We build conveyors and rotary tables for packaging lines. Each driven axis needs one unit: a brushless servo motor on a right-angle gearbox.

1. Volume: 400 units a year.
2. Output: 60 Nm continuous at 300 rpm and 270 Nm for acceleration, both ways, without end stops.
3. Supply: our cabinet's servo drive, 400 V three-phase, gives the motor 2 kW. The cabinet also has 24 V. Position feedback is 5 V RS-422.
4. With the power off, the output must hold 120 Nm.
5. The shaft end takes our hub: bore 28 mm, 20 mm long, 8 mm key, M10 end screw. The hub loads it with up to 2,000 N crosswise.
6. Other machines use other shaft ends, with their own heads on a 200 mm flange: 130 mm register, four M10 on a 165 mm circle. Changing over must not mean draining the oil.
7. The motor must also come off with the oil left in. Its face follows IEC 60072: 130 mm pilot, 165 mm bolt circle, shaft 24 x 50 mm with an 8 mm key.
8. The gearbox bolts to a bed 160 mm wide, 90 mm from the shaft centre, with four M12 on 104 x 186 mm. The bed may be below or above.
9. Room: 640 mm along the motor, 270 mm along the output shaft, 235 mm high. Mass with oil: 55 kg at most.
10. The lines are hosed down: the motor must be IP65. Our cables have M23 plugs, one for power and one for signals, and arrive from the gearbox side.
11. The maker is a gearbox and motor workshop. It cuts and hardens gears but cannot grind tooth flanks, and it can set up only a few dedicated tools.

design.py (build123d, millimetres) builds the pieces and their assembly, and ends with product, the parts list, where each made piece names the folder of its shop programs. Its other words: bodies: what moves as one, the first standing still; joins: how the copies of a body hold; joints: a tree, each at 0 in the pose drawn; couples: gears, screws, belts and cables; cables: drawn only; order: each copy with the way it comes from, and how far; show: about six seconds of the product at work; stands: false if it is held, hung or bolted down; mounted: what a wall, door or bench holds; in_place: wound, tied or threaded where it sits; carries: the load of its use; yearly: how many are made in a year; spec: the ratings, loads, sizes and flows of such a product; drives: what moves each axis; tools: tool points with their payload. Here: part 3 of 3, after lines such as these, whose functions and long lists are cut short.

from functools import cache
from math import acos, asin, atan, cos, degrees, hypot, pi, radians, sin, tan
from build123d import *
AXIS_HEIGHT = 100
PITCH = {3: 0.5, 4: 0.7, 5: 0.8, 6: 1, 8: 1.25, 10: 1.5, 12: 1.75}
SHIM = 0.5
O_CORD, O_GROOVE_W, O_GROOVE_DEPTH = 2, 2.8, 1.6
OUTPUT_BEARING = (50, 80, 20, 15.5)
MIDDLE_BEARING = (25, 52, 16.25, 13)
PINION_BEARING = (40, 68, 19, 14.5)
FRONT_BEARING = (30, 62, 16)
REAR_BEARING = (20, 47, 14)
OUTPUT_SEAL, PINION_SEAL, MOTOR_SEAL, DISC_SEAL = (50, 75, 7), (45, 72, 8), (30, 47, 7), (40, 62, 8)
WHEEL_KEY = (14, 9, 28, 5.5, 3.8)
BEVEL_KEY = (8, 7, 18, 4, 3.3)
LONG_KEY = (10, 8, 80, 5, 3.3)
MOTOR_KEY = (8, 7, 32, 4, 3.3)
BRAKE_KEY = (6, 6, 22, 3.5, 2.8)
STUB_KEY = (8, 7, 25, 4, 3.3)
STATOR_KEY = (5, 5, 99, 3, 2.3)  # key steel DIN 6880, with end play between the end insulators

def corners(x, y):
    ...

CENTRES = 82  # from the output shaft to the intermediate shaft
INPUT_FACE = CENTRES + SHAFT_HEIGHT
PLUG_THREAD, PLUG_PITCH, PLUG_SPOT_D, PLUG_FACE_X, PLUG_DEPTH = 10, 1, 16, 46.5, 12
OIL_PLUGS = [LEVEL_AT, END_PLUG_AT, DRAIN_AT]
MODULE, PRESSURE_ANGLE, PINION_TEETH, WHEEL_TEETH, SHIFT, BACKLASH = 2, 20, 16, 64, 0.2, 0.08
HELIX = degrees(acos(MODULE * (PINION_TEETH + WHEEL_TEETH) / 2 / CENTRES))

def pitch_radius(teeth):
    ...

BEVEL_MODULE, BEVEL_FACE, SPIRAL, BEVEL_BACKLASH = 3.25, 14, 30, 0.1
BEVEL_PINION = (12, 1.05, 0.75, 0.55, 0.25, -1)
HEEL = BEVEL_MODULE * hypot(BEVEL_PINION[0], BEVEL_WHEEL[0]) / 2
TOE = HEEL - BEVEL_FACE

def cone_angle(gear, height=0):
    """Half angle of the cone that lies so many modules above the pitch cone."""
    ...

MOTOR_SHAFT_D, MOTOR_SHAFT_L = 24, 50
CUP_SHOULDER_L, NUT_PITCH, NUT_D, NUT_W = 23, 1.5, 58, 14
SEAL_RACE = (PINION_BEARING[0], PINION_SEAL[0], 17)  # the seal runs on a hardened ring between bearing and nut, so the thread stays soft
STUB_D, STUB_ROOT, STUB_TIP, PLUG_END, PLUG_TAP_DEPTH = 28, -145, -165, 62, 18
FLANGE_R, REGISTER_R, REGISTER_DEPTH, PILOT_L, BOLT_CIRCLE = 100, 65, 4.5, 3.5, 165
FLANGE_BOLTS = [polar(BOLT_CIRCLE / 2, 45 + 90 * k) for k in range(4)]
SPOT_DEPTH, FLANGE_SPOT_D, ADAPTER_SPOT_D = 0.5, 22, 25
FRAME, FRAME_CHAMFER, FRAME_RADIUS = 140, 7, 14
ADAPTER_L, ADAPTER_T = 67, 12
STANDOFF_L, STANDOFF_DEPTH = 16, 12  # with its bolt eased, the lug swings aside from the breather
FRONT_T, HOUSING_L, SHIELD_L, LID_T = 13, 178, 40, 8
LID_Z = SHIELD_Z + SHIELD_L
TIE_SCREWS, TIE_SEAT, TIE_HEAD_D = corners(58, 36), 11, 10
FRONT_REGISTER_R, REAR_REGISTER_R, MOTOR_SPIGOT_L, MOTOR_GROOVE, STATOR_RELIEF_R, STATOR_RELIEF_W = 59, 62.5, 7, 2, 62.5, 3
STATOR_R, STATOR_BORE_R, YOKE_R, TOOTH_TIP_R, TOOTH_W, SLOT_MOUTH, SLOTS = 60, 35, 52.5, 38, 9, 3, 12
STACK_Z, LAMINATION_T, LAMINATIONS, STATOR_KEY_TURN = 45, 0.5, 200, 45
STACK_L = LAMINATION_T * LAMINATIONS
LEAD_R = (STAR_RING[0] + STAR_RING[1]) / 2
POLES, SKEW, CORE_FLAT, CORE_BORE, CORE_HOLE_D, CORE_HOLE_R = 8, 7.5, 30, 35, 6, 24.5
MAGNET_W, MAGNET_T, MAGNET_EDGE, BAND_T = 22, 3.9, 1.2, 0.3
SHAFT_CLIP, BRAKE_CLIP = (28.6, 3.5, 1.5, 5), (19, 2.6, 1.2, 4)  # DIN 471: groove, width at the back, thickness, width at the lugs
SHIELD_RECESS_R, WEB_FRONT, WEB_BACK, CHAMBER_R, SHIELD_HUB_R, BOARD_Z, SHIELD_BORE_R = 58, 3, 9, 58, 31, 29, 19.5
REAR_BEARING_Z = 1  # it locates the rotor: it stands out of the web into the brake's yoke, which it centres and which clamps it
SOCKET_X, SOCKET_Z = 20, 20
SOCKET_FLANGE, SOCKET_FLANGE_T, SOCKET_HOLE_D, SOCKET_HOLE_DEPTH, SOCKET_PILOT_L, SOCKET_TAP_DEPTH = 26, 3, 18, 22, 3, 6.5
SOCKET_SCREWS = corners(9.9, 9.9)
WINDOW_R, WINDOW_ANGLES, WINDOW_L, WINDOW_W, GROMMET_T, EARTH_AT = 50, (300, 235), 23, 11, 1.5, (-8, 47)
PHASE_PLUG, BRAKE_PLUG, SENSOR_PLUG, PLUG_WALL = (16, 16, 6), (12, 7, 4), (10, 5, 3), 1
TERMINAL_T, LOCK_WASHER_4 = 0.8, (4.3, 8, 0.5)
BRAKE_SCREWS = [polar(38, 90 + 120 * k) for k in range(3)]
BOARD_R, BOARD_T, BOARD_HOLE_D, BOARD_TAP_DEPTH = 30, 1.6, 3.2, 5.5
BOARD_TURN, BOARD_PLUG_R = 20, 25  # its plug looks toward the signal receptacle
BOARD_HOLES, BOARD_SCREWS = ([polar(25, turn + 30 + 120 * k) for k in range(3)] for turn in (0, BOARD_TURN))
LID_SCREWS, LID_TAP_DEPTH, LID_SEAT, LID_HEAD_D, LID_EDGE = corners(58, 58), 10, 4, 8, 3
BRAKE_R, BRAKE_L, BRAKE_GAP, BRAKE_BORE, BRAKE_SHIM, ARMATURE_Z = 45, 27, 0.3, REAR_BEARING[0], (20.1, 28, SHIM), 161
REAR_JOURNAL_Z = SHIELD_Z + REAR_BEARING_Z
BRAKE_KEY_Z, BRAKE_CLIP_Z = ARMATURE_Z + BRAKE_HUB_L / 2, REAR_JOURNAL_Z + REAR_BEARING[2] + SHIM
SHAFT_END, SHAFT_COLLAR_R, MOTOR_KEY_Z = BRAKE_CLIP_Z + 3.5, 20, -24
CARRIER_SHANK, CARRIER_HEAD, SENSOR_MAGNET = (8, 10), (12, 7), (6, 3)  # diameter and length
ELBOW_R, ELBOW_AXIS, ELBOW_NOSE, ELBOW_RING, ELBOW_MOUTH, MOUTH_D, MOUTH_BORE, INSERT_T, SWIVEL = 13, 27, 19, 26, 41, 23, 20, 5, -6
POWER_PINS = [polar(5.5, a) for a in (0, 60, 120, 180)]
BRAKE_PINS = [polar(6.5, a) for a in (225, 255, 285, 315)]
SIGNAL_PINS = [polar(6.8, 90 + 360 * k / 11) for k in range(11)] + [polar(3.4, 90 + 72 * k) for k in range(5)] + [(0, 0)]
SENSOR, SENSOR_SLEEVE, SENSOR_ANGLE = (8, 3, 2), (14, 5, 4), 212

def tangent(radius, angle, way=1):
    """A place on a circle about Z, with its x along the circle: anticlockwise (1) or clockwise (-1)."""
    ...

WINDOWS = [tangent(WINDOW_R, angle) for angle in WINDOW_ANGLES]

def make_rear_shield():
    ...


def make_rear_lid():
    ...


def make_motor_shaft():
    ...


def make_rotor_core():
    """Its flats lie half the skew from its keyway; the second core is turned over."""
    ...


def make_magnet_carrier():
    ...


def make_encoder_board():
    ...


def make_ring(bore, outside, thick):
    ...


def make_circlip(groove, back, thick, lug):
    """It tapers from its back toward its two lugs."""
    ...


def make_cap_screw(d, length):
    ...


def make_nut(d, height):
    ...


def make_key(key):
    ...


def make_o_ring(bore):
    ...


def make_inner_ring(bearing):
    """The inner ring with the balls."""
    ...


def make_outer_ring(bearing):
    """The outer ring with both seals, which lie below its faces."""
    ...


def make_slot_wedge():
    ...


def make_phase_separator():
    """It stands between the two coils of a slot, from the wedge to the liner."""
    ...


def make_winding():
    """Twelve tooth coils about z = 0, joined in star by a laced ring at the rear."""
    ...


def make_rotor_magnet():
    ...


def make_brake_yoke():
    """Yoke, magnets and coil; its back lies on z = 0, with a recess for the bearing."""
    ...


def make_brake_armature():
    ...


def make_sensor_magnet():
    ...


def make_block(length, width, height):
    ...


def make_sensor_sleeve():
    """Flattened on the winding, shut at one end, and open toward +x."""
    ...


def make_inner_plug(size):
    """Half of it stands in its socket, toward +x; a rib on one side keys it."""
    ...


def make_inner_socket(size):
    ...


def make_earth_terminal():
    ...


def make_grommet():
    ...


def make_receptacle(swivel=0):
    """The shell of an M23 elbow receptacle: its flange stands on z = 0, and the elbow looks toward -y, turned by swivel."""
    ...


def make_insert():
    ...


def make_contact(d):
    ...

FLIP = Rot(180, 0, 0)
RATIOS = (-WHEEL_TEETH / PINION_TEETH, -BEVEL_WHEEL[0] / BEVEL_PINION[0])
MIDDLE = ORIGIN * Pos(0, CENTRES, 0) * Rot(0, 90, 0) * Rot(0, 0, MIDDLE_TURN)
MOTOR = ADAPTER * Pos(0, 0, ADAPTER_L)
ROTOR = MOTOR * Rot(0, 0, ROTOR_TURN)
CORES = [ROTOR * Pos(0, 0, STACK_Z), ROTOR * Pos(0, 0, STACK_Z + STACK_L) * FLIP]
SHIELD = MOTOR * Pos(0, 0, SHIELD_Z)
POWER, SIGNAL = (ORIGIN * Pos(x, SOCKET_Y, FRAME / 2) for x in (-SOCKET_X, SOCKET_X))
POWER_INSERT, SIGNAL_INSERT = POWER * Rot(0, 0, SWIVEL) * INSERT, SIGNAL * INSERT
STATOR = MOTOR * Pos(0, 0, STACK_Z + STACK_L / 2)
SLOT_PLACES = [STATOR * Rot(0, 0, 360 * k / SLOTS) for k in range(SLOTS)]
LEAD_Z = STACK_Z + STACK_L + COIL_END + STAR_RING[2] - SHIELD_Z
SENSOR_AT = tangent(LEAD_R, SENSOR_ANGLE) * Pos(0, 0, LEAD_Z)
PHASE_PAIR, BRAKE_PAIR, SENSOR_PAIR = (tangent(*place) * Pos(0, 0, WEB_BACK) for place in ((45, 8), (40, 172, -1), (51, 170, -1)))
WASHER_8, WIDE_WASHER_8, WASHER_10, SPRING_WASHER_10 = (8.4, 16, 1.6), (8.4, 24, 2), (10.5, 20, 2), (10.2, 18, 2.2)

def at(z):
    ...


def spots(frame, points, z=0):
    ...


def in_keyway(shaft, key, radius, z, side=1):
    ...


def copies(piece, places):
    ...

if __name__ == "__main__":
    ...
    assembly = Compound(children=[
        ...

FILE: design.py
        *copies(make_slot_wedge(), SLOT_PLACES),  # Slot wedge
        *copies(make_phase_separator(), SLOT_PLACES),  # Phase separator
        STATOR * make_winding(),  # Winding-1
        SHIELD * SENSOR_AT * make_sensor_sleeve(),  # Sensor sleeve-1
        SHIELD * SENSOR_AT * at((SENSOR_SLEEVE[2] - SENSOR[2]) / 2) * make_block(*SENSOR),  # Temperature sensor-1
        ROTOR * make_motor_shaft(),  # Motor shaft-1
        in_keyway(ROTOR, MOTOR_KEY, MOTOR_SHAFT_D / 2, MOTOR_KEY_Z) * make_key(MOTOR_KEY),  # Motor key-1
        in_keyway(ROTOR, LONG_KEY, CORE_BORE / 2, STACK_Z + STACK_L / 2) * make_key(LONG_KEY),  # Long key-2
        *copies(make_rotor_core(), CORES),  # Rotor core
        *copies(make_rotor_magnet(), [core * Rot(0, 0, 360 * k / POLES + SKEW / 2) * Pos(CORE_FLAT, 0, 0.5) for core in CORES for k in range(POLES)]),  # Rotor magnet
        ROTOR * at(STACK_Z) * make_ring(2 * (CORE_FLAT + MAGNET_T), 2 * (CORE_FLAT + MAGNET_T + BAND_T), STACK_L),  # Rotor band-1
        in_keyway(ROTOR, BRAKE_KEY, BRAKE_BORE / 2, BRAKE_KEY_Z) * make_key(BRAKE_KEY),  # Brake key-1

        ROTOR * at(ARMATURE_Z) * make_brake_armature(),  # Brake armature-1
        *copies(make_ring(*BRAKE_SHIM), [ROTOR * at(z - SHIM) for z in (REAR_JOURNAL_Z, BRAKE_CLIP_Z)]),  # Brake shim
        ROTOR * at(BRAKE_CLIP_Z) * make_circlip(*BRAKE_CLIP),  # Brake circlip-1
        SHIELD * at(WEB_FRONT) * make_brake_yoke(),  # Brake yoke-1
        *copies(make_cap_screw(5, 14), spots(SHIELD, BRAKE_SCREWS, WEB_BACK)),  # Brake screw
        SHIELD * make_rear_shield(),  # Rear shield-1
        *copies(make_grommet(), [SHIELD * window * at(WEB_BACK) for window in WINDOWS]),  # Grommet
        SHIELD * at(-MOTOR_GROOVE - O_GROOVE_W / 2) * make_o_ring(122),  # Rear O-ring-1
        SHIELD * at(REAR_BEARING_Z) * make_outer_ring(REAR_BEARING),  # Rear outer ring-1
        ROTOR * at(REAR_JOURNAL_Z) * make_inner_ring(REAR_BEARING),  # Rear inner ring-1
        *copies(make_cap_screw(5, 200), spots(SHIELD, TIE_SCREWS, TIE_SEAT)),  # Tie screw
        ROTOR * at(SHAFT_END) * make_magnet_carrier(),  # Magnet carrier-1
        ROTOR * at(SHAFT_END + CARRIER_HEAD[1] - SENSOR_MAGNET[1]) * make_sensor_magnet(),  # Sensor magnet-1
        SHIELD * at(BOARD_Z) * Rot(0, 0, BOARD_TURN) * make_encoder_board(),  # Encoder board-1
        *copies(make_cap_screw(3, 6), spots(SHIELD, BOARD_SCREWS, BOARD_Z + BOARD_T)),  # Board screw
        SHIELD * Pos(*EARTH_AT, WEB_BACK) * Rot(0, 0, -90) * make_earth_terminal(),  # Earth terminal-1
        SHIELD * Pos(*EARTH_AT, WEB_BACK + TERMINAL_T) * make_ring(*LOCK_WASHER_4),  # Earth washer-1
        SHIELD * Pos(*EARTH_AT, WEB_BACK + TERMINAL_T + LOCK_WASHER_4[2]) * make_cap_screw(4, 6),  # Earth screw-1
        SHIELD * PHASE_PAIR * make_inner_plug(PHASE_PLUG),  # Phase plug-1
        SHIELD * PHASE_PAIR * make_inner_socket(PHASE_PLUG),  # Phase socket-1
        SHIELD * BRAKE_PAIR * make_inner_plug(BRAKE_PLUG),  # Brake plug-1
        SHIELD * BRAKE_PAIR * make_inner_socket(BRAKE_PLUG),  # Brake socket-1
        SHIELD * SENSOR_PAIR * make_inner_plug(SENSOR_PLUG),  # Sensor plug-1
        SHIELD * SENSOR_PAIR * make_inner_socket(SENSOR_PLUG),  # Sensor socket-1
        POWER * make_receptacle(SWIVEL),  # Power receptacle-1
        POWER_INSERT * make_insert(),  # Power insert-1
        *copies(make_contact(2), spots(POWER_INSERT, POWER_PINS, INSERT_T)),  # Power contact
        *copies(make_contact(1), spots(POWER_INSERT, BRAKE_PINS, INSERT_T)),  # Brake contact
        SIGNAL * make_receptacle(),  # Signal receptacle-1
        SIGNAL_INSERT * make_insert(),  # Signal insert-1
        *copies(make_contact(1), spots(SIGNAL_INSERT, SIGNAL_PINS, INSERT_T)),  # Signal contact
        *copies(make_cap_screw(3, 8), spots(POWER, SOCKET_SCREWS, SOCKET_FLANGE_T) + spots(SIGNAL, SOCKET_SCREWS, SOCKET_FLANGE_T)),  # Receptacle screw
        MOTOR * at(LID_Z + O_GROOVE_DEPTH / 2) * make_o_ring(119),  # Lid O-ring-1
        MOTOR * at(LID_Z) * make_rear_lid(),  # Rear lid-1
        *copies(make_cap_screw(4, 12), spots(MOTOR, LID_SCREWS, LID_Z + LID_SEAT)),  # Lid screw
        *copies(make_ring(*WASHER_8), spots(MOTOR, FLANGE_BOLTS, FRONT_T)),  # Motor washer
        *copies(make_cap_screw(8, 40), spots(MOTOR, FLANGE_BOLTS, FRONT_T + WASHER_8[2])),  # Motor bolt
        *copies(make_ring(*WIDE_WASHER_8), spots(MOTOR * FLIP, FLANGE_BOLTS, ADAPTER_T - SPOT_DEPTH)),  # Wide washer
        *copies(make_nut(8, 6.8), spots(MOTOR * FLIP, FLANGE_BOLTS, ADAPTER_T - SPOT_DEPTH + WIDE_WASHER_8[2])),  # Nut
    ])


# ================================================================ the product
X, Y, Z, NX, NY = [1, 0, 0], [0, 1, 0], [0, 0, 1], [-1, 0, 0], [0, -1, 0]
BLUE, GEAR_STEEL = "#1552ad paint", "case-hardening steel 16MnCr5"
RATED_TORQUE, PEAK_TORQUE, RATED_RPM, EFFICIENCY = 6.37, 28.65, 3000, 0.95
RATIO = RATIOS[0] * RATIOS[1]


def names(piece, count, first=1):
    return [f"{piece}-{k}" for k in range(first, first + count)]


def made(piece, material, finish, **more):
    return {piece: {"folder": piece.lower().replace(" ", "_").replace("-", "_"), "material": material, "finish": finish, **more}}


def bought(piece, name, finish="steel", material="steel", **more):
    return {piece: {"bought": name, "finish": finish, "material": material, **more}}


def thread(male, d, pitch, start, end, xy=(0, 0)):
    return {"male": male, "d": d, "pitch": pitch, "from": [*xy, start], "to": [*xy, end]}


def sized(part):
    return " x ".join(f"{v:g}" for v in part[:3])


def lip_seal(piece, seal, grams, more=""):
    return bought(piece, f"radial lip seal DIN 3760 A {sized(seal)} FKM{more}", "#4a2a22 rubber", "rubber FKM", grams=grams)


def tapered_bearing(place, number, bearing, grams):
    name = f"tapered roller bearing {number}, {sized(bearing)}"
    return bought(f"{place} cone", name, grams=round(0.63 * grams)) | bought(f"{place} cup", name, grams=round(0.37 * grams))


def connector(lead, name):
    return bought(f"{lead} plug", name, "white plastic", "PBT-GF30 V0") | bought(f"{lead} socket", name, "white plastic", "PBT-GF30 V0")


def put(what, way, travel, **more):
    return {"put": [what] if isinstance(what, str) else what, "from": way, "travel": travel, **more}


def first(copy):
    return {"put": [copy]}


def joined(how, copy, *others):
    return [[copy, other, how] for other in others]


def heading(place, way):
    return list((place * Pos(way)).position - place.position)


def via(place, point, way):
    """A point of a lead inside the motor and its heading there, as seen from a place on the rear shield."""
    return ["frame", list((SHIELD * place * Pos(point)).position), heading(SHIELD * place, way)]


def wire(d, colour, *points):
    return {"d": d, "finish": f"{colour} plastic", "through": list(points)}


def to_plug(start, window, offset, crest, pair, size, pin):
    """From its start through a window of the web, and in a slack bow over the crest to a pin of its plug."""
    return [start, via(window, (offset, 0, -4), Z), via(window, (offset, 0, WEB_BACK + 1), Z), via(crest, (0, pin, SOCKET_Z + 3), X),
            via(pair, (-size[0] / 2, pin, PLUG_WALL + size[2] / 2), X)]


def from_socket(pair, size, pin):
    return via(pair, (size[0], pin, PLUG_WALL + size[2] / 2), X)


def to_receptacle(side, x, z):
    """Up the hole under the power (1) or signal (-1) receptacle."""
    return [via(Pos(side * SOCKET_X, 0, SOCKET_Z), (x, y, z), Y) for y in (CHAMBER_R - 1, FRAME / 2 - SOCKET_PILOT_L)]


def phase_leads(colour, k):
    start = via(WINDOWS[0], (-5 * k, WINDOW_R - LEAD_R, LEAD_Z), Z)
    return [wire(2.4, colour, *to_plug(start, WINDOWS[0], -5 * k, tangent(47, 330), PHASE_PAIR, PHASE_PLUG, -5 * k)),
            wire(2.4, colour, from_socket(PHASE_PAIR, PHASE_PLUG, -5 * k), *to_receptacle(1, 2.5 + 3 * k, -0.5))]


def brake_leads(colour, k):
    start = via(WINDOWS[1], (5 + k, WINDOW_R - BRAKE_R, -16), (0, -1, 1))
    return [wire(1.4, colour, *to_plug(start, WINDOWS[1], 5 + k, tangent(43, 210, -1), BRAKE_PAIR, BRAKE_PLUG, 1.5 * k)),
            wire(1.4, colour, from_socket(BRAKE_PAIR, BRAKE_PLUG, 1.5 * k), via(tangent(42, 100, -1), (0, k, SOCKET_Z + 1), X), *to_receptacle(1, -2 - k, 4))]


def sensor_leads(colour, k):
    start = via(SENSOR_AT, (SENSOR[0] / 2, 0.7 * k, SENSOR_SLEEVE[2] / 2), X)
    return [wire(1, colour, *to_plug(start, WINDOWS[1], k - 3, tangent(51, 210, -1), SENSOR_PAIR, SENSOR_PLUG, k)),
            wire(1, colour, from_socket(SENSOR_PAIR, SENSOR_PLUG, k), *to_receptacle(-1, -1 - k, -3))]


CAP = "rimless rubber-clad sealing cap 62 x 8 NBR"
BRAKE = "permanent magnet brake 24 V 0.75 A, 18 Nm, bore 20"
POWER_SOCKET = "M23 swivel elbow receptacle, power, 4 x 30 A 630 V and 4 x 7 A, flange 26 x 26 with its seal"
SIGNAL_SOCKET = "M23 swivel elbow receptacle, signal, 17 x 3.6 A, flange 26 x 26 with its seal"
PLUG_THREADS = [thread(True, PLUG_THREAD, PLUG_PITCH, 0, -8)]
STACK, LINERS, MAGNETS = names("Stator lamination", LAMINATIONS), names("Slot liner", SLOTS), names("Rotor magnet", 2 * POLES)
WEDGES, SEPARATORS = names("Slot wedge", SLOTS), names("Phase separator", SLOTS)
POWER_PARTS = ["Power receptacle-1", "Power insert-1", *names("Power contact", len(POWER_PINS)), *names("Brake contact", len(BRAKE_PINS))]
SIGNAL_PARTS = ["Signal receptacle-1", "Signal insert-1", *names("Signal contact", len(SIGNAL_PINS))]
ROTOR_KEYS = heading(ROTOR, X)  # where the rotor's keyways look
WHEEL_LEAD = 2 * pi * pitch_radius(WHEEL_TEETH) / tan(radians(HELIX))
PINION_LEAD = pi * (HEEL + TOE) * tan(cone_angle(BEVEL_PINION)) / tan(radians(SPIRAL))

product = {
    "name": "Servo gearmotor with bevel-helical reducer, size 90",
    "yearly": 400,
    "pieces": {
        **made("Case", "cast iron", BLUE),
        **made("Side cover", "cast iron", BLUE),
        **made("Adapter", "cast iron", BLUE),
        **made("Output flange", "cast iron", BLUE),
        **made("Adapter disc", "steel C45", "blackened steel"),
        **made("Bevel pinion", GEAR_STEEL, "steel"),
        **made("Bevel wheel", GEAR_STEEL, "steel"),
        **made("Intermediate shaft", GEAR_STEEL, "steel"),
        **made("Output wheel", GEAR_STEEL, "steel"),
        **made("Hollow shaft", "alloy steel 42CrMo4", "steel"),
        **made("Plug-in shaft", "alloy steel 42CrMo4", "steel"),
        **made("Wheel spacer", "steel C45", "steel"),
        **made("Bevel spacer", "steel C45", "steel"),
        **made("Pinion spacer", "steel C45", "steel"),
        **made("End washer", "alloy steel 42CrMo4", "zinc steel"),
        **made("Lug", "structural steel S355", "zinc steel"),
        **made("Motor housing", "aluminium 6063-T6", "#232428 paint"),
        **made("Front flange", "aluminium 6061-T6", "aluminium"),
        **made("Rear shield", "aluminium 6061-T6", "aluminium"),
        **made("Rear lid", "aluminium 6061-T6", "aluminium"),
        **made("Stator lamination", "electrical steel M400-50A", "steel"),
        **made("End insulator", "PPS-GF40", "#6b5a3c plastic"),
        **made("Motor shaft", "alloy steel 42CrMo4", "steel"),
        **made("Rotor core", "steel C45", "steel"),
        **made("Magnet carrier", "brass C360", "brass"),
        **made("Encoder board", "FR4", "green plastic"),
        **tapered_bearing("Output", "32010 X", OUTPUT_BEARING, 380),
        **tapered_bearing("Intermediate", "30205", MIDDLE_BEARING, 150),
        **tapered_bearing("Pinion", "32008 X", PINION_BEARING, 280),
        **bought("Front outer ring", f"ball bearing 6206-2RS, {sized(FRONT_BEARING)}", grams=105),
        **bought("Front inner ring", f"ball bearing 6206-2RS, {sized(FRONT_BEARING)}", grams=95),
        **bought("Rear outer ring", f"ball bearing 6204-2RS, {sized(REAR_BEARING)}", grams=58),
        **bought("Rear inner ring", f"ball bearing 6204-2RS, {sized(REAR_BEARING)}", grams=52),
        **bought("Seal race", f"bearing inner ring IR {sized(SEAL_RACE)}, 60 HRC, plunge ground for seals", grams=44),
        **lip_seal("Output seal", OUTPUT_SEAL, 27),
        **lip_seal("Pinion seal", PINION_SEAL, 28),
        **lip_seal("Motor seal", MOTOR_SEAL, 11, ", packed with grease"),
        **lip_seal("Disc seal", DISC_SEAL, 22),
        **bought("Sealing cap", CAP, "#33363c rubber", "rubber NBR", grams=6),
        **bought("Cap cup", CAP, grams=30),
        "Adapter O-ring": {"bought": "ORING 77x2"},
        "Front O-ring": {"bought": "ORING 115x2"},
        "Rear O-ring": {"bought": "ORING 122x2"},
        "Lid O-ring": {"bought": "ORING 119x2"},
        **bought("Output shim", "shim ring 72 x 80 x 0.5"),
        **bought("Intermediate shim", "shim ring 45 x 52 x 0.5"),
        **bought("Pinion shim", "shim ring DIN 988 40 x 50 x 0.5"),
        **bought("Preload shim", "shim ring 40 x 46 x 0.5, chosen from 0.4 to 1.3 in steps of 0.02"),
        **bought("Brake shim", "shim rings DIN 988 20 x 28, five leaves of 0.1"),
        **bought("Wheel key", f"parallel key DIN 6885 A {sized(WHEEL_KEY)}"),
        **bought("Short key", f"parallel key DIN 6885 A {sized(BEVEL_KEY)}"),
        **bought("Long key", f"parallel key DIN 6885 A {sized(LONG_KEY)}"),
        **bought("Motor key", f"parallel key DIN 6885 A {sized(MOTOR_KEY)}"),
        **bought("Brake key", f"parallel key DIN 6885 A {sized(BRAKE_KEY)}"),
        **bought("Stub key", f"parallel key DIN 6885 AB {sized(STUB_KEY)}"),
        **bought("Stator key", f"key steel DIN 6880 {sized(STATOR_KEY)}"),
        **bought("Shaft circlip", "circlip DIN 471 30 x 1.5", "blackened steel", "spring steel", flexible=True),
        **bought("Brake circlip", "circlip DIN 471 20 x 1.2", "blackened steel", "spring steel", flexible=True),
        **bought("Wave spring", "bearing preload wave spring 52 x 61.5, 4 free, 2 fitted, 200 N", material="spring steel", grams=4),
        **bought("Lock nut", "self-locking groove nut GUK M40 x 1.5 with polyamide ring", threads=[thread(False, PINION_BEARING[0], NUT_PITCH, 0, NUT_W)]),
        **bought("Breather", "breather plug M10 x 1 with sintered filter", "zinc steel", threads=PLUG_THREADS),
        **bought("Oil plug", "screw plug DIN 908 M10 x 1 with seal", "zinc steel", threads=PLUG_THREADS),
        **bought("Winding", "enamelled copper wire 2 x 1.0, 22 turns a tooth, class F, 400 V 7.14 A three-phase winding", "copper", "copper", grams=1020),
        **bought("Slot liner", "aramid slot insulation paper 0.3", "#e8e0c8 plastic", "PET", grams=1.5),
        **bought("Slot wedge", "aramid slot closing strip 0.5", "#e8e0c8 plastic", "PET", grams=0.6),
        **bought("Phase separator", "aramid phase insulation strip 0.5", "#e8e0c8 plastic", "PET", grams=0.8),
        **bought("Temperature sensor", "PT1000 temperature sensor, with PTFE leads in reinforced insulation, 4 kV", "white plastic", "PET"),
        **bought("Sensor sleeve", "closed sleeve of aramid and three plies of polyimide, reinforced insulation, 4 kV", "#c8862a plastic", "PET"),
        **bought("Rotor magnet", "neodymium loaf magnet N38SH 49 x 22 x 3.9, epoxy coated", "dark grey paint", grams=25),
        **bought("Rotor band", "glass-fibre banding tape 0.3", "#c9c27a plastic", "PET", grams=12),
        **bought("Sensor magnet", "diametral neodymium magnet 6 x 3", "chrome", grams=0.6),
        **bought("Brake yoke", BRAKE, "zinc steel", grams=820, threads=[thread(False, 5, PITCH[5], 0, -10, xy) for xy in BRAKE_SCREWS]),
        **bought("Brake armature", BRAKE, "zinc steel", grams=280),
        **bought("Power receptacle", POWER_SOCKET, "nickel", "zinc", grams=85),
        **bought("Power insert", POWER_SOCKET, "#6e1420 plastic", "PBT-GF30 V0"),
        **bought("Power contact", POWER_SOCKET, "gold", "brass"),
        **bought("Brake contact", POWER_SOCKET, "gold", "brass"),
        **bought("Signal receptacle", SIGNAL_SOCKET, "nickel", "zinc", grams=85),
        **bought("Signal insert", SIGNAL_SOCKET, "#4d5226 plastic", "PBT-GF30 V0"),
        **bought("Signal contact", SIGNAL_SOCKET, "gold", "brass"),
        **connector("Phase", "keyed and latched 3-pole wire connector, 630 V, 20 A, 40 A peak, 125 C"),
        **connector("Brake", "keyed and latched 2-pole wire connector, 250 V 5 A, 125 C"),
        **connector("Sensor", "keyed and latched 2-pole wire connector, 50 V 1 A, 125 C"),
        **bought("Earth terminal", "earth ring terminal M4 for 1.5 mm2", "zinc steel", "copper"),
        **bought("Earth washer", "serrated lock washer DIN 6798 A 4.3", "zinc steel", "spring steel"),
        **bought("Grommet", "oval silicone cable grommet for a slot 23 x 11, open 20 x 8", "black rubber", "silicone"),
        **bought("Rating label", "self-adhesive polyester rating label 64 x 22", "white plastic", "PET"),
        **bought("Spring washer", "spring washer DIN 127 M10", "zinc steel", "spring steel"),
        **bought("Standoff", "hexagon standoff M8 x 16, male and female", "zinc steel",
                 threads=[thread(True, 8, PITCH[8], 0, -12), thread(False, 8, PITCH[8], STANDOFF_L, STANDOFF_L - STANDOFF_DEPTH)]),
        **bought("Tie screw", "socket head tie screw M5 x 200, 8.8", "blackened steel", threads=[thread(True, 5, PITCH[5], -175, -200)]),
        **bought("Wide washer", "washer ISO 7093 M8", "zinc steel"),
        "Disc washer": {"bought": "ISO7089 M10"},
        "Motor washer": {"bought": "ISO7089 M8"},
        "Dowel": {"bought": "ISO2338 6x14"},
        "Rim bolt": {"bought": "ISO4017 M6x12", "finish": "zinc steel"},
        "Cover bolt": {"bought": "ISO4017 M6x16", "finish": "zinc steel"},
        "Blanking bolt": {"bought": "ISO4017 M8x12", "finish": "zinc steel"},
        "Lug bolt": {"bought": "ISO4017 M8x12", "finish": "zinc steel"},
        "Black bolt": {"bought": "ISO4017 M10x25", "finish": "blackened steel"},
        "Nut": {"bought": "ISO4032 M8", "finish": "zinc steel"},
        "Flange screw": {"bought": "ISO4762 M8x25"},
        "Adapter screw": {"bought": "ISO4762 M8x30"},
        "Motor bolt": {"bought": "ISO4762 M8x40", "finish": "zinc steel"},
        "Brake screw": {"bought": "ISO4762 M5x14"},
        "Lid screw": {"bought": "ISO4762 M4x12", "finish": "zinc steel"},
        "Earth screw": {"bought": "ISO4762 M4x6", "finish": "zinc steel"},
        "Board screw": {"bought": "ISO4762 M3x6"},
        "Receptacle screw": {"bought": "ISO4762 M3x8", "finish": "zinc steel"},
    },
    "bodies": {
        "frame": ["Case-1"],
        "output": ["Hollow shaft-1", "Output wheel-1", "Wheel key-1", "Wheel spacer-1", *names("Output cone", 2), "Plug-in shaft-1", "Long key-1",
                   "Stub key-1", "End washer-1", "Spring washer-1", "Black bolt-1"],
        "intermediate": ["Intermediate shaft-1", "Bevel spacer-1", "Short key-1", "Bevel wheel-1", *names("Intermediate cone", 2)],
        "rotor": ["Bevel pinion-1", "Pinion shim-1", *names("Pinion cone", 2), "Pinion spacer-1", "Preload shim-1", "Seal race-1", "Lock nut-1", "Motor shaft-1",
                  "Motor key-1", "Front inner ring-1", "Shaft circlip-1", "Long key-2", *names("Rotor core", 2), *MAGNETS, "Rotor band-1", "Brake key-1", "Brake armature-1",
                  *names("Brake shim", 2), "Brake circlip-1", "Rear inner ring-1", "Magnet carrier-1", "Sensor magnet-1"],
    },
    "joins": [
        *joined("press", "Case-1", "Dowel-3", "Sealing cap-1"),
        *joined("press", "Side cover-1", "Dowel-1", "Output seal-1"),
        *joined("press", "Side cover-2", "Dowel-2", "Output seal-2"),
        *joined("glue", "Plug-in shaft-1", "Stub key-1"),  # retaining compound, as its keyway is open
        *joined("press", "Hollow shaft-1", "Output wheel-1", *names("Output cone", 2)),
        *joined("press", "Intermediate shaft-1", "Bevel wheel-1", *names("Intermediate cone", 2)),
        *joined("press", "Adapter-1", *names("Pinion cup", 2), "Pinion seal-1"),
        *joined("press", "Bevel pinion-1", *names("Pinion cone", 2), "Seal race-1"),
        *joined("press", "Adapter disc-1", "Disc seal-1"),
        *joined("press", "Front flange-1", "Motor seal-1"),
        *joined("press", "Rear shield-1", *names("Grommet", 2)),
        *joined("glue", "Rear shield-1", "Phase socket-1", "Brake socket-1", "Sensor socket-1"),  # silicone adhesive
        *joined("press", "Motor shaft-1", "Front inner ring-1", "Rear inner ring-1", *names("Rotor core", 2), "Brake armature-1"),
        *joined("snap", "Motor shaft-1", "Shaft circlip-1", "Brake circlip-1"),
        *joined("glue", "Rotor core-1", *MAGNETS[:POLES]),
        *joined("glue", "Rotor core-2", *MAGNETS[POLES:]),
        *joined("glue", "Rotor band-1", *MAGNETS),
        *joined("glue", "Magnet carrier-1", "Motor shaft-1", "Sensor magnet-1"),  # retaining compound
        *[[a, b, "glue"] for a, b in zip(STACK, STACK[1:])],  # bonding varnish
        *joined("press", "Motor housing-1", *STACK[round(STATOR_RELIEF_W / LAMINATION_T):]),  # shrunk on; the first ones lie over the relief
        *joined("glue", "Motor housing-1", *names("Rating label", 2)),
        *joined("glue", "Winding-1", *LINERS, *SEPARATORS, "Sensor sleeve-1"),  # impregnating resin
        *[[liner, wedge, "glue"] for liner, wedge in zip(LINERS, WEDGES)],
        *joined("glue", "Sensor sleeve-1", "Temperature sensor-1"),
        *joined("glue", STACK[0], *LINERS, "End insulator-2"),
        *joined("glue", STACK[-1], "End insulator-1"),
    ],
    "joints": [
        {"name": "output", "type": "hinge", "on": "frame", "moves": "output", "at": [0, 0, AXIS_HEIGHT], "axis": X},
        {"name": "intermediate", "type": "hinge", "on": "frame", "moves": "intermediate", "at": [0, CENTRES, AXIS_HEIGHT], "axis": X},
        {"name": "rotor", "type": "hinge", "on": "frame", "moves": "rotor", "at": [0, INPUT_FACE, AXIS_HEIGHT], "axis": Y},
    ],
    "couples": [
        {"follows": "intermediate", "drive": "output", "ratio": RATIOS[0], "between": ["Intermediate shaft-1", "Output wheel-1"]},
        {"follows": "rotor", "drive": "intermediate", "ratio": RATIOS[1], "between": ["Bevel pinion-1", "Bevel wheel-1"]},
    ],
    "drives": [{"joint": "output", "by": ["Winding-1", "Rotor magnet-1"], "rated": int(RATED_TORQUE * RATIO * EFFICIENCY),
                "peak": round(PEAK_TORQUE * RATIO * EFFICIENCY, -1), "speed": 6 * RATED_RPM / RATIO, "brake": True}],
    "tools": [{"on": "Plug-in shaft-1", "at": [(STUB_ROOT + STUB_TIP) / 2, 0, AXIS_HEIGHT], "payload_kg": 200}],
    "carries": [{"on": ["Plug-in shaft-1"], "newtons": 2000}],
    # The drive, its 24 V supply and the stop circuit stand in the host's cabinet; a stop takes the torque off and lets the brake close.
    # 400 V three-phase from the drive, 7.14 A rated and 33.2 A peak: power receptacle pins 1 (U), 4 (V), 3 (W), three leads of 1.5 mm2 over the phase plug to the winding.
    # Earth: pin 2, a lead of 1.5 mm2 to the ring terminal on the rear shield.
    # 24 V 0.75 A from the drive's brake output: pins A and B, two leads of 0.5 mm2 over the brake plug to the brake's coil.
    # 5 V 0.3 A from the drive's encoder input: signal receptacle, a loom of 14 leads to J1 of the encoder board, with A, B, Z, U, V, W as RS-422 pairs.
    # PT1000 on the winding, in reinforced insulation and with a window apart from the phases: two leads over the sensor plug and the signal receptacle to the drive.
    "cables": [
        *phase_leads("black", -1), *phase_leads("brown", 0), *phase_leads("grey", 1),
        *brake_leads("red", -1), *brake_leads("blue", 1), *sensor_leads("white", -1), *sensor_leads("yellow", 1),
        wire(2.4, "#7fb52a", via(Pos(*EARTH_AT, WEB_BACK), (13, 0, 2.2), X), *to_receptacle(1, -3.5, -4)),
        wire(3.6, "grey", via(Rot(0, 0, BOARD_TURN), (0, BOARD_PLUG_R, BOARD_Z + BOARD_T + 2.4), Y), *to_receptacle(-1, 0, 3.5)),
    ],
    # The right cover goes on last. Until the left one is on, both shafts stand on posts of the press's nest, through the right openings, so the
    # intermediate shaft's left cone is pressed against its post; the right output cone is pressed against the hollow shaft's bare left end
    "order": [
        first("Case-1"),
        {"group": "intermediate", "steps": [
            first("Intermediate shaft-1"), put("Bevel spacer-1", X, 50), put("Short key-1", heading(MIDDLE, X), 10),
            put("Bevel wheel-1", X, 45), put(["Intermediate cone-1", "Intermediate cup-1"], X, 25)]},
        {"put": ["@intermediate"], "path": [[-21, 0, 0], [0, -CENTRES, 0], [-100, 0, 0]]},
        {"group": "output", "steps": [
            first("Hollow shaft-1"), put("Wheel key-1", Z, 12), put("Output wheel-1", NX, 70), put("Wheel spacer-1", NX, 40),
            put(["Output cone-2", "Output cup-2"], NX, 40)]},
        put("@output", NX, 130, lead=-WHEEL_LEAD, at=[0, 0, AXIS_HEIGHT]),
        put(["Intermediate cone-2", "Intermediate cup-2"], NX, 35),
        {"group": "left cover", "steps": [first("Side cover-2"), put("Dowel-2", NX, 15), put(["Output shim-2", "Intermediate shim-2"], X, 25)]},
        put("@left cover", NX, 40), put(names("Rim bolt", 5, 6) + names("Cover bolt", 4, 5), NX, 25),
        put(["Output cone-1", "Output cup-1"], X, 35),
        {"group": "right cover", "steps": [first("Side cover-1"), put("Dowel-1", X, 15), put(["Output shim-1", "Intermediate shim-1"], NX, 25)]},
        put("@right cover", X, 40), put(names("Rim bolt", 5) + names("Cover bolt", 4), X, 25),
        put("Output seal-1", X, 15), put("Output seal-2", NX, 15), put(["Sealing cap-1", "Cap cup-1"], Z, 12),
        put(["Breather-1", *names("Oil plug", len(OIL_PLUGS)), *names("Blanking bolt", 4)], X, 20),
        {"group": "cartridge", "steps": [
            first("Bevel pinion-1"), put("Pinion shim-1", Y, 100), put(["Pinion cone-1", "Pinion cup-1"], Y, 100), put("Pinion spacer-1", Y, 80),
            put("Preload shim-1", Y, 60), put("Adapter-1", Y, 100), put(["Pinion cone-2", "Pinion cup-2"], Y, 60), put("Seal race-1", Y, 45),
            put("Pinion seal-1", Y, 40), put("Lock nut-1", Y, 30), put("Adapter O-ring-1", NY, 50)]},
        put("@cartridge", Y, 60, lead=-PINION_LEAD, at=[0, INPUT_FACE, AXIS_HEIGHT]), put("Dowel-3", Y, 80), put(names("Adapter screw", 4), Y, 75),
        put("Output flange-1", NX, 25), put(names("Flange screw", 4), NX, 50),
        {"group": "plug-in shaft", "steps": [first("Plug-in shaft-1"), put("Long key-1", [0, 0, -1], 10)]},
        put("@plug-in shaft", NX, 170), put("End washer-1", X, 10), put("Spring washer-1", X, 10), put("Black bolt-1", X, 35),
        {"group": "disc", "steps": [first("Adapter disc-1"), put("Disc seal-1", NX, 12)]},
        put("@disc", NX, 75), put("Stub key-1", NX, 30),
        *[step for k, (y, z) in enumerate(corners(1, 1), 1) for step in (
            {"group": f"disc bolt {k}", "steps": [first(f"Black bolt-{k + 1}"), put(f"Spring washer-{k + 1}", NX, 30), put(f"Disc washer-{k}", NX, 30)]},
            {"put": [f"@disc bolt {k}"], "path": [[21.6, 0, 0], [0, 0, 70 * z] if y > 0 else [0, -70, -14 * z]]})],
        put("Standoff-1", X, 20), put("Lug-1", X, 20), put("Lug bolt-1", X, 15),
        {"group": "rear shield", "steps": [
            first("Rear shield-1"), put(["Rear outer ring-1", "Rear inner ring-1"], NY, 30), put("Rear O-ring-1", NY, 10),
            put("Brake yoke-1", NY, 20), put(names("Brake screw", 3), Y, 45), put(names("Grommet", 2), Y, 40)]},
        {"group": "rotor", "steps": [
            first("Motor shaft-1"), put("Long key-2", ROTOR_KEYS, 10), put("Rotor core-1", Y, 170), put("Rotor core-2", Y, 120),
            put(MAGNETS[:POLES], NY, 55), put(MAGNETS[POLES:], Y, 55), {"put": ["Rotor band-1"], "in_place": "wound"},
            put("Magnet carrier-1", Y, 15), put("Sensor magnet-1", Y, 6), put(["Front outer ring-1", "Front inner ring-1"], NY, 85), put("Shaft circlip-1", NY, 65),
            put("Brake key-1", ROTOR_KEYS, 8), put("Brake armature-1", Y, 60), put("Brake shim-1", Y, 30),
            put("@rear shield", Y, 60), put("Brake shim-2", Y, 30), put("Brake circlip-1", Y, 30)]},
        {"group": "sensor", "steps": [first("Sensor sleeve-1"), put("Temperature sensor-1", heading(SHIELD * SENSOR_AT, X), 12)]},
        {"group": "stator", "steps": [
            first(STACK[0]), *[put(lamination, Y, 2) for lamination in STACK[1:]], put("End insulator-1", Y, 6), put("End insulator-2", NY, 6), put(LINERS, Y, 110),
            {"put": ["Winding-1"], "in_place": "wound"}, put(WEDGES, NY, 120), put(SEPARATORS, NY, 125), put("@sensor", Y, 6),
            put("Stator key-1", heading(STATOR * Rot(0, 0, STATOR_KEY_TURN), X), 5), put("Motor housing-1", NY, 165), put(names("Rating label", 2), Z, 5)]},
        {"group": "lid", "steps": [first("Rear lid-1"), put("Lid O-ring-1", NY, 5)]},
        {"group": "motor", "steps": [
            first("Front flange-1"), put("Wave spring-1", Y, 25), put("Front O-ring-1", Y, 20), put("@stator", Y, 25), put("@rotor", Y, 250),
            put(names("Tie screw", 4), Y, 235), put("Motor seal-1", NY, 65), put("Encoder board-1", Y, 15), put(names("Board screw", 3), Y, 20),
            put(POWER_PARTS, Z, 12), put(SIGNAL_PARTS, Z, 12),
            *[{"put": [screw], "path": [[0, 0, 8.2], [0, 5 * y, 0]]} for screw, (x, y) in zip(names("Receptacle screw", 8), 2 * SOCKET_SCREWS)],
            put("Earth terminal-1", Y, 35), put("Earth washer-1", Y, 35), put("Earth screw-1", Y, 40),
            *[put([f"{lead} plug-1", f"{lead} socket-1"], Y, 35) for lead in ("Phase", "Brake", "Sensor")],
            put("@lid", Y, 10), put(names("Lid screw", 4), Y, 20),
            put("Motor key-1", ROTOR_KEYS, 8)]},
        put("@motor", Y, 60),
        *[step for k, (x, z) in enumerate(corners(1, 1), 1) for step in (
            {"put": [f"Motor washer-{k}"], "path": [[0, 5, 0], [-30 * x, 0, 30 * z]]}, {"put": [f"Motor bolt-{k}"], "path": [[0, 41, 0], [-30 * x, 0, 30 * z]]},
            {"put": [f"Wide washer-{k}"], "path": [[0, -17, 0], [-30 * x, 0, -30 * z]]}, {"put": [f"Nut-{k}"], "path": [[0, -14, 0], [-30 * x, 0, -30 * z]]})],
    ],
    "show": [{"move": {"output": 180}, "seconds": 1.5}, {"move": {"output": 360}, "seconds": 1.5}, {"move": {"output": 0}, "seconds": 3}],
    "stands": False,
    "mounted": ["Case-1"],
    "spec": {
        "grams": 45800, "volts": 400, "watts": 2000, "ip": 65,
        "mates": [["Output flange-1", f"PCD {BOLT_CIRCLE}"], ["Adapter-1", f"PCD {BOLT_CIRCLE}"]],
        "loads": [{"joint": "output", "newton_metres": round(PEAK_TORQUE * RATIO * EFFICIENCY, -1)}],
    },
}
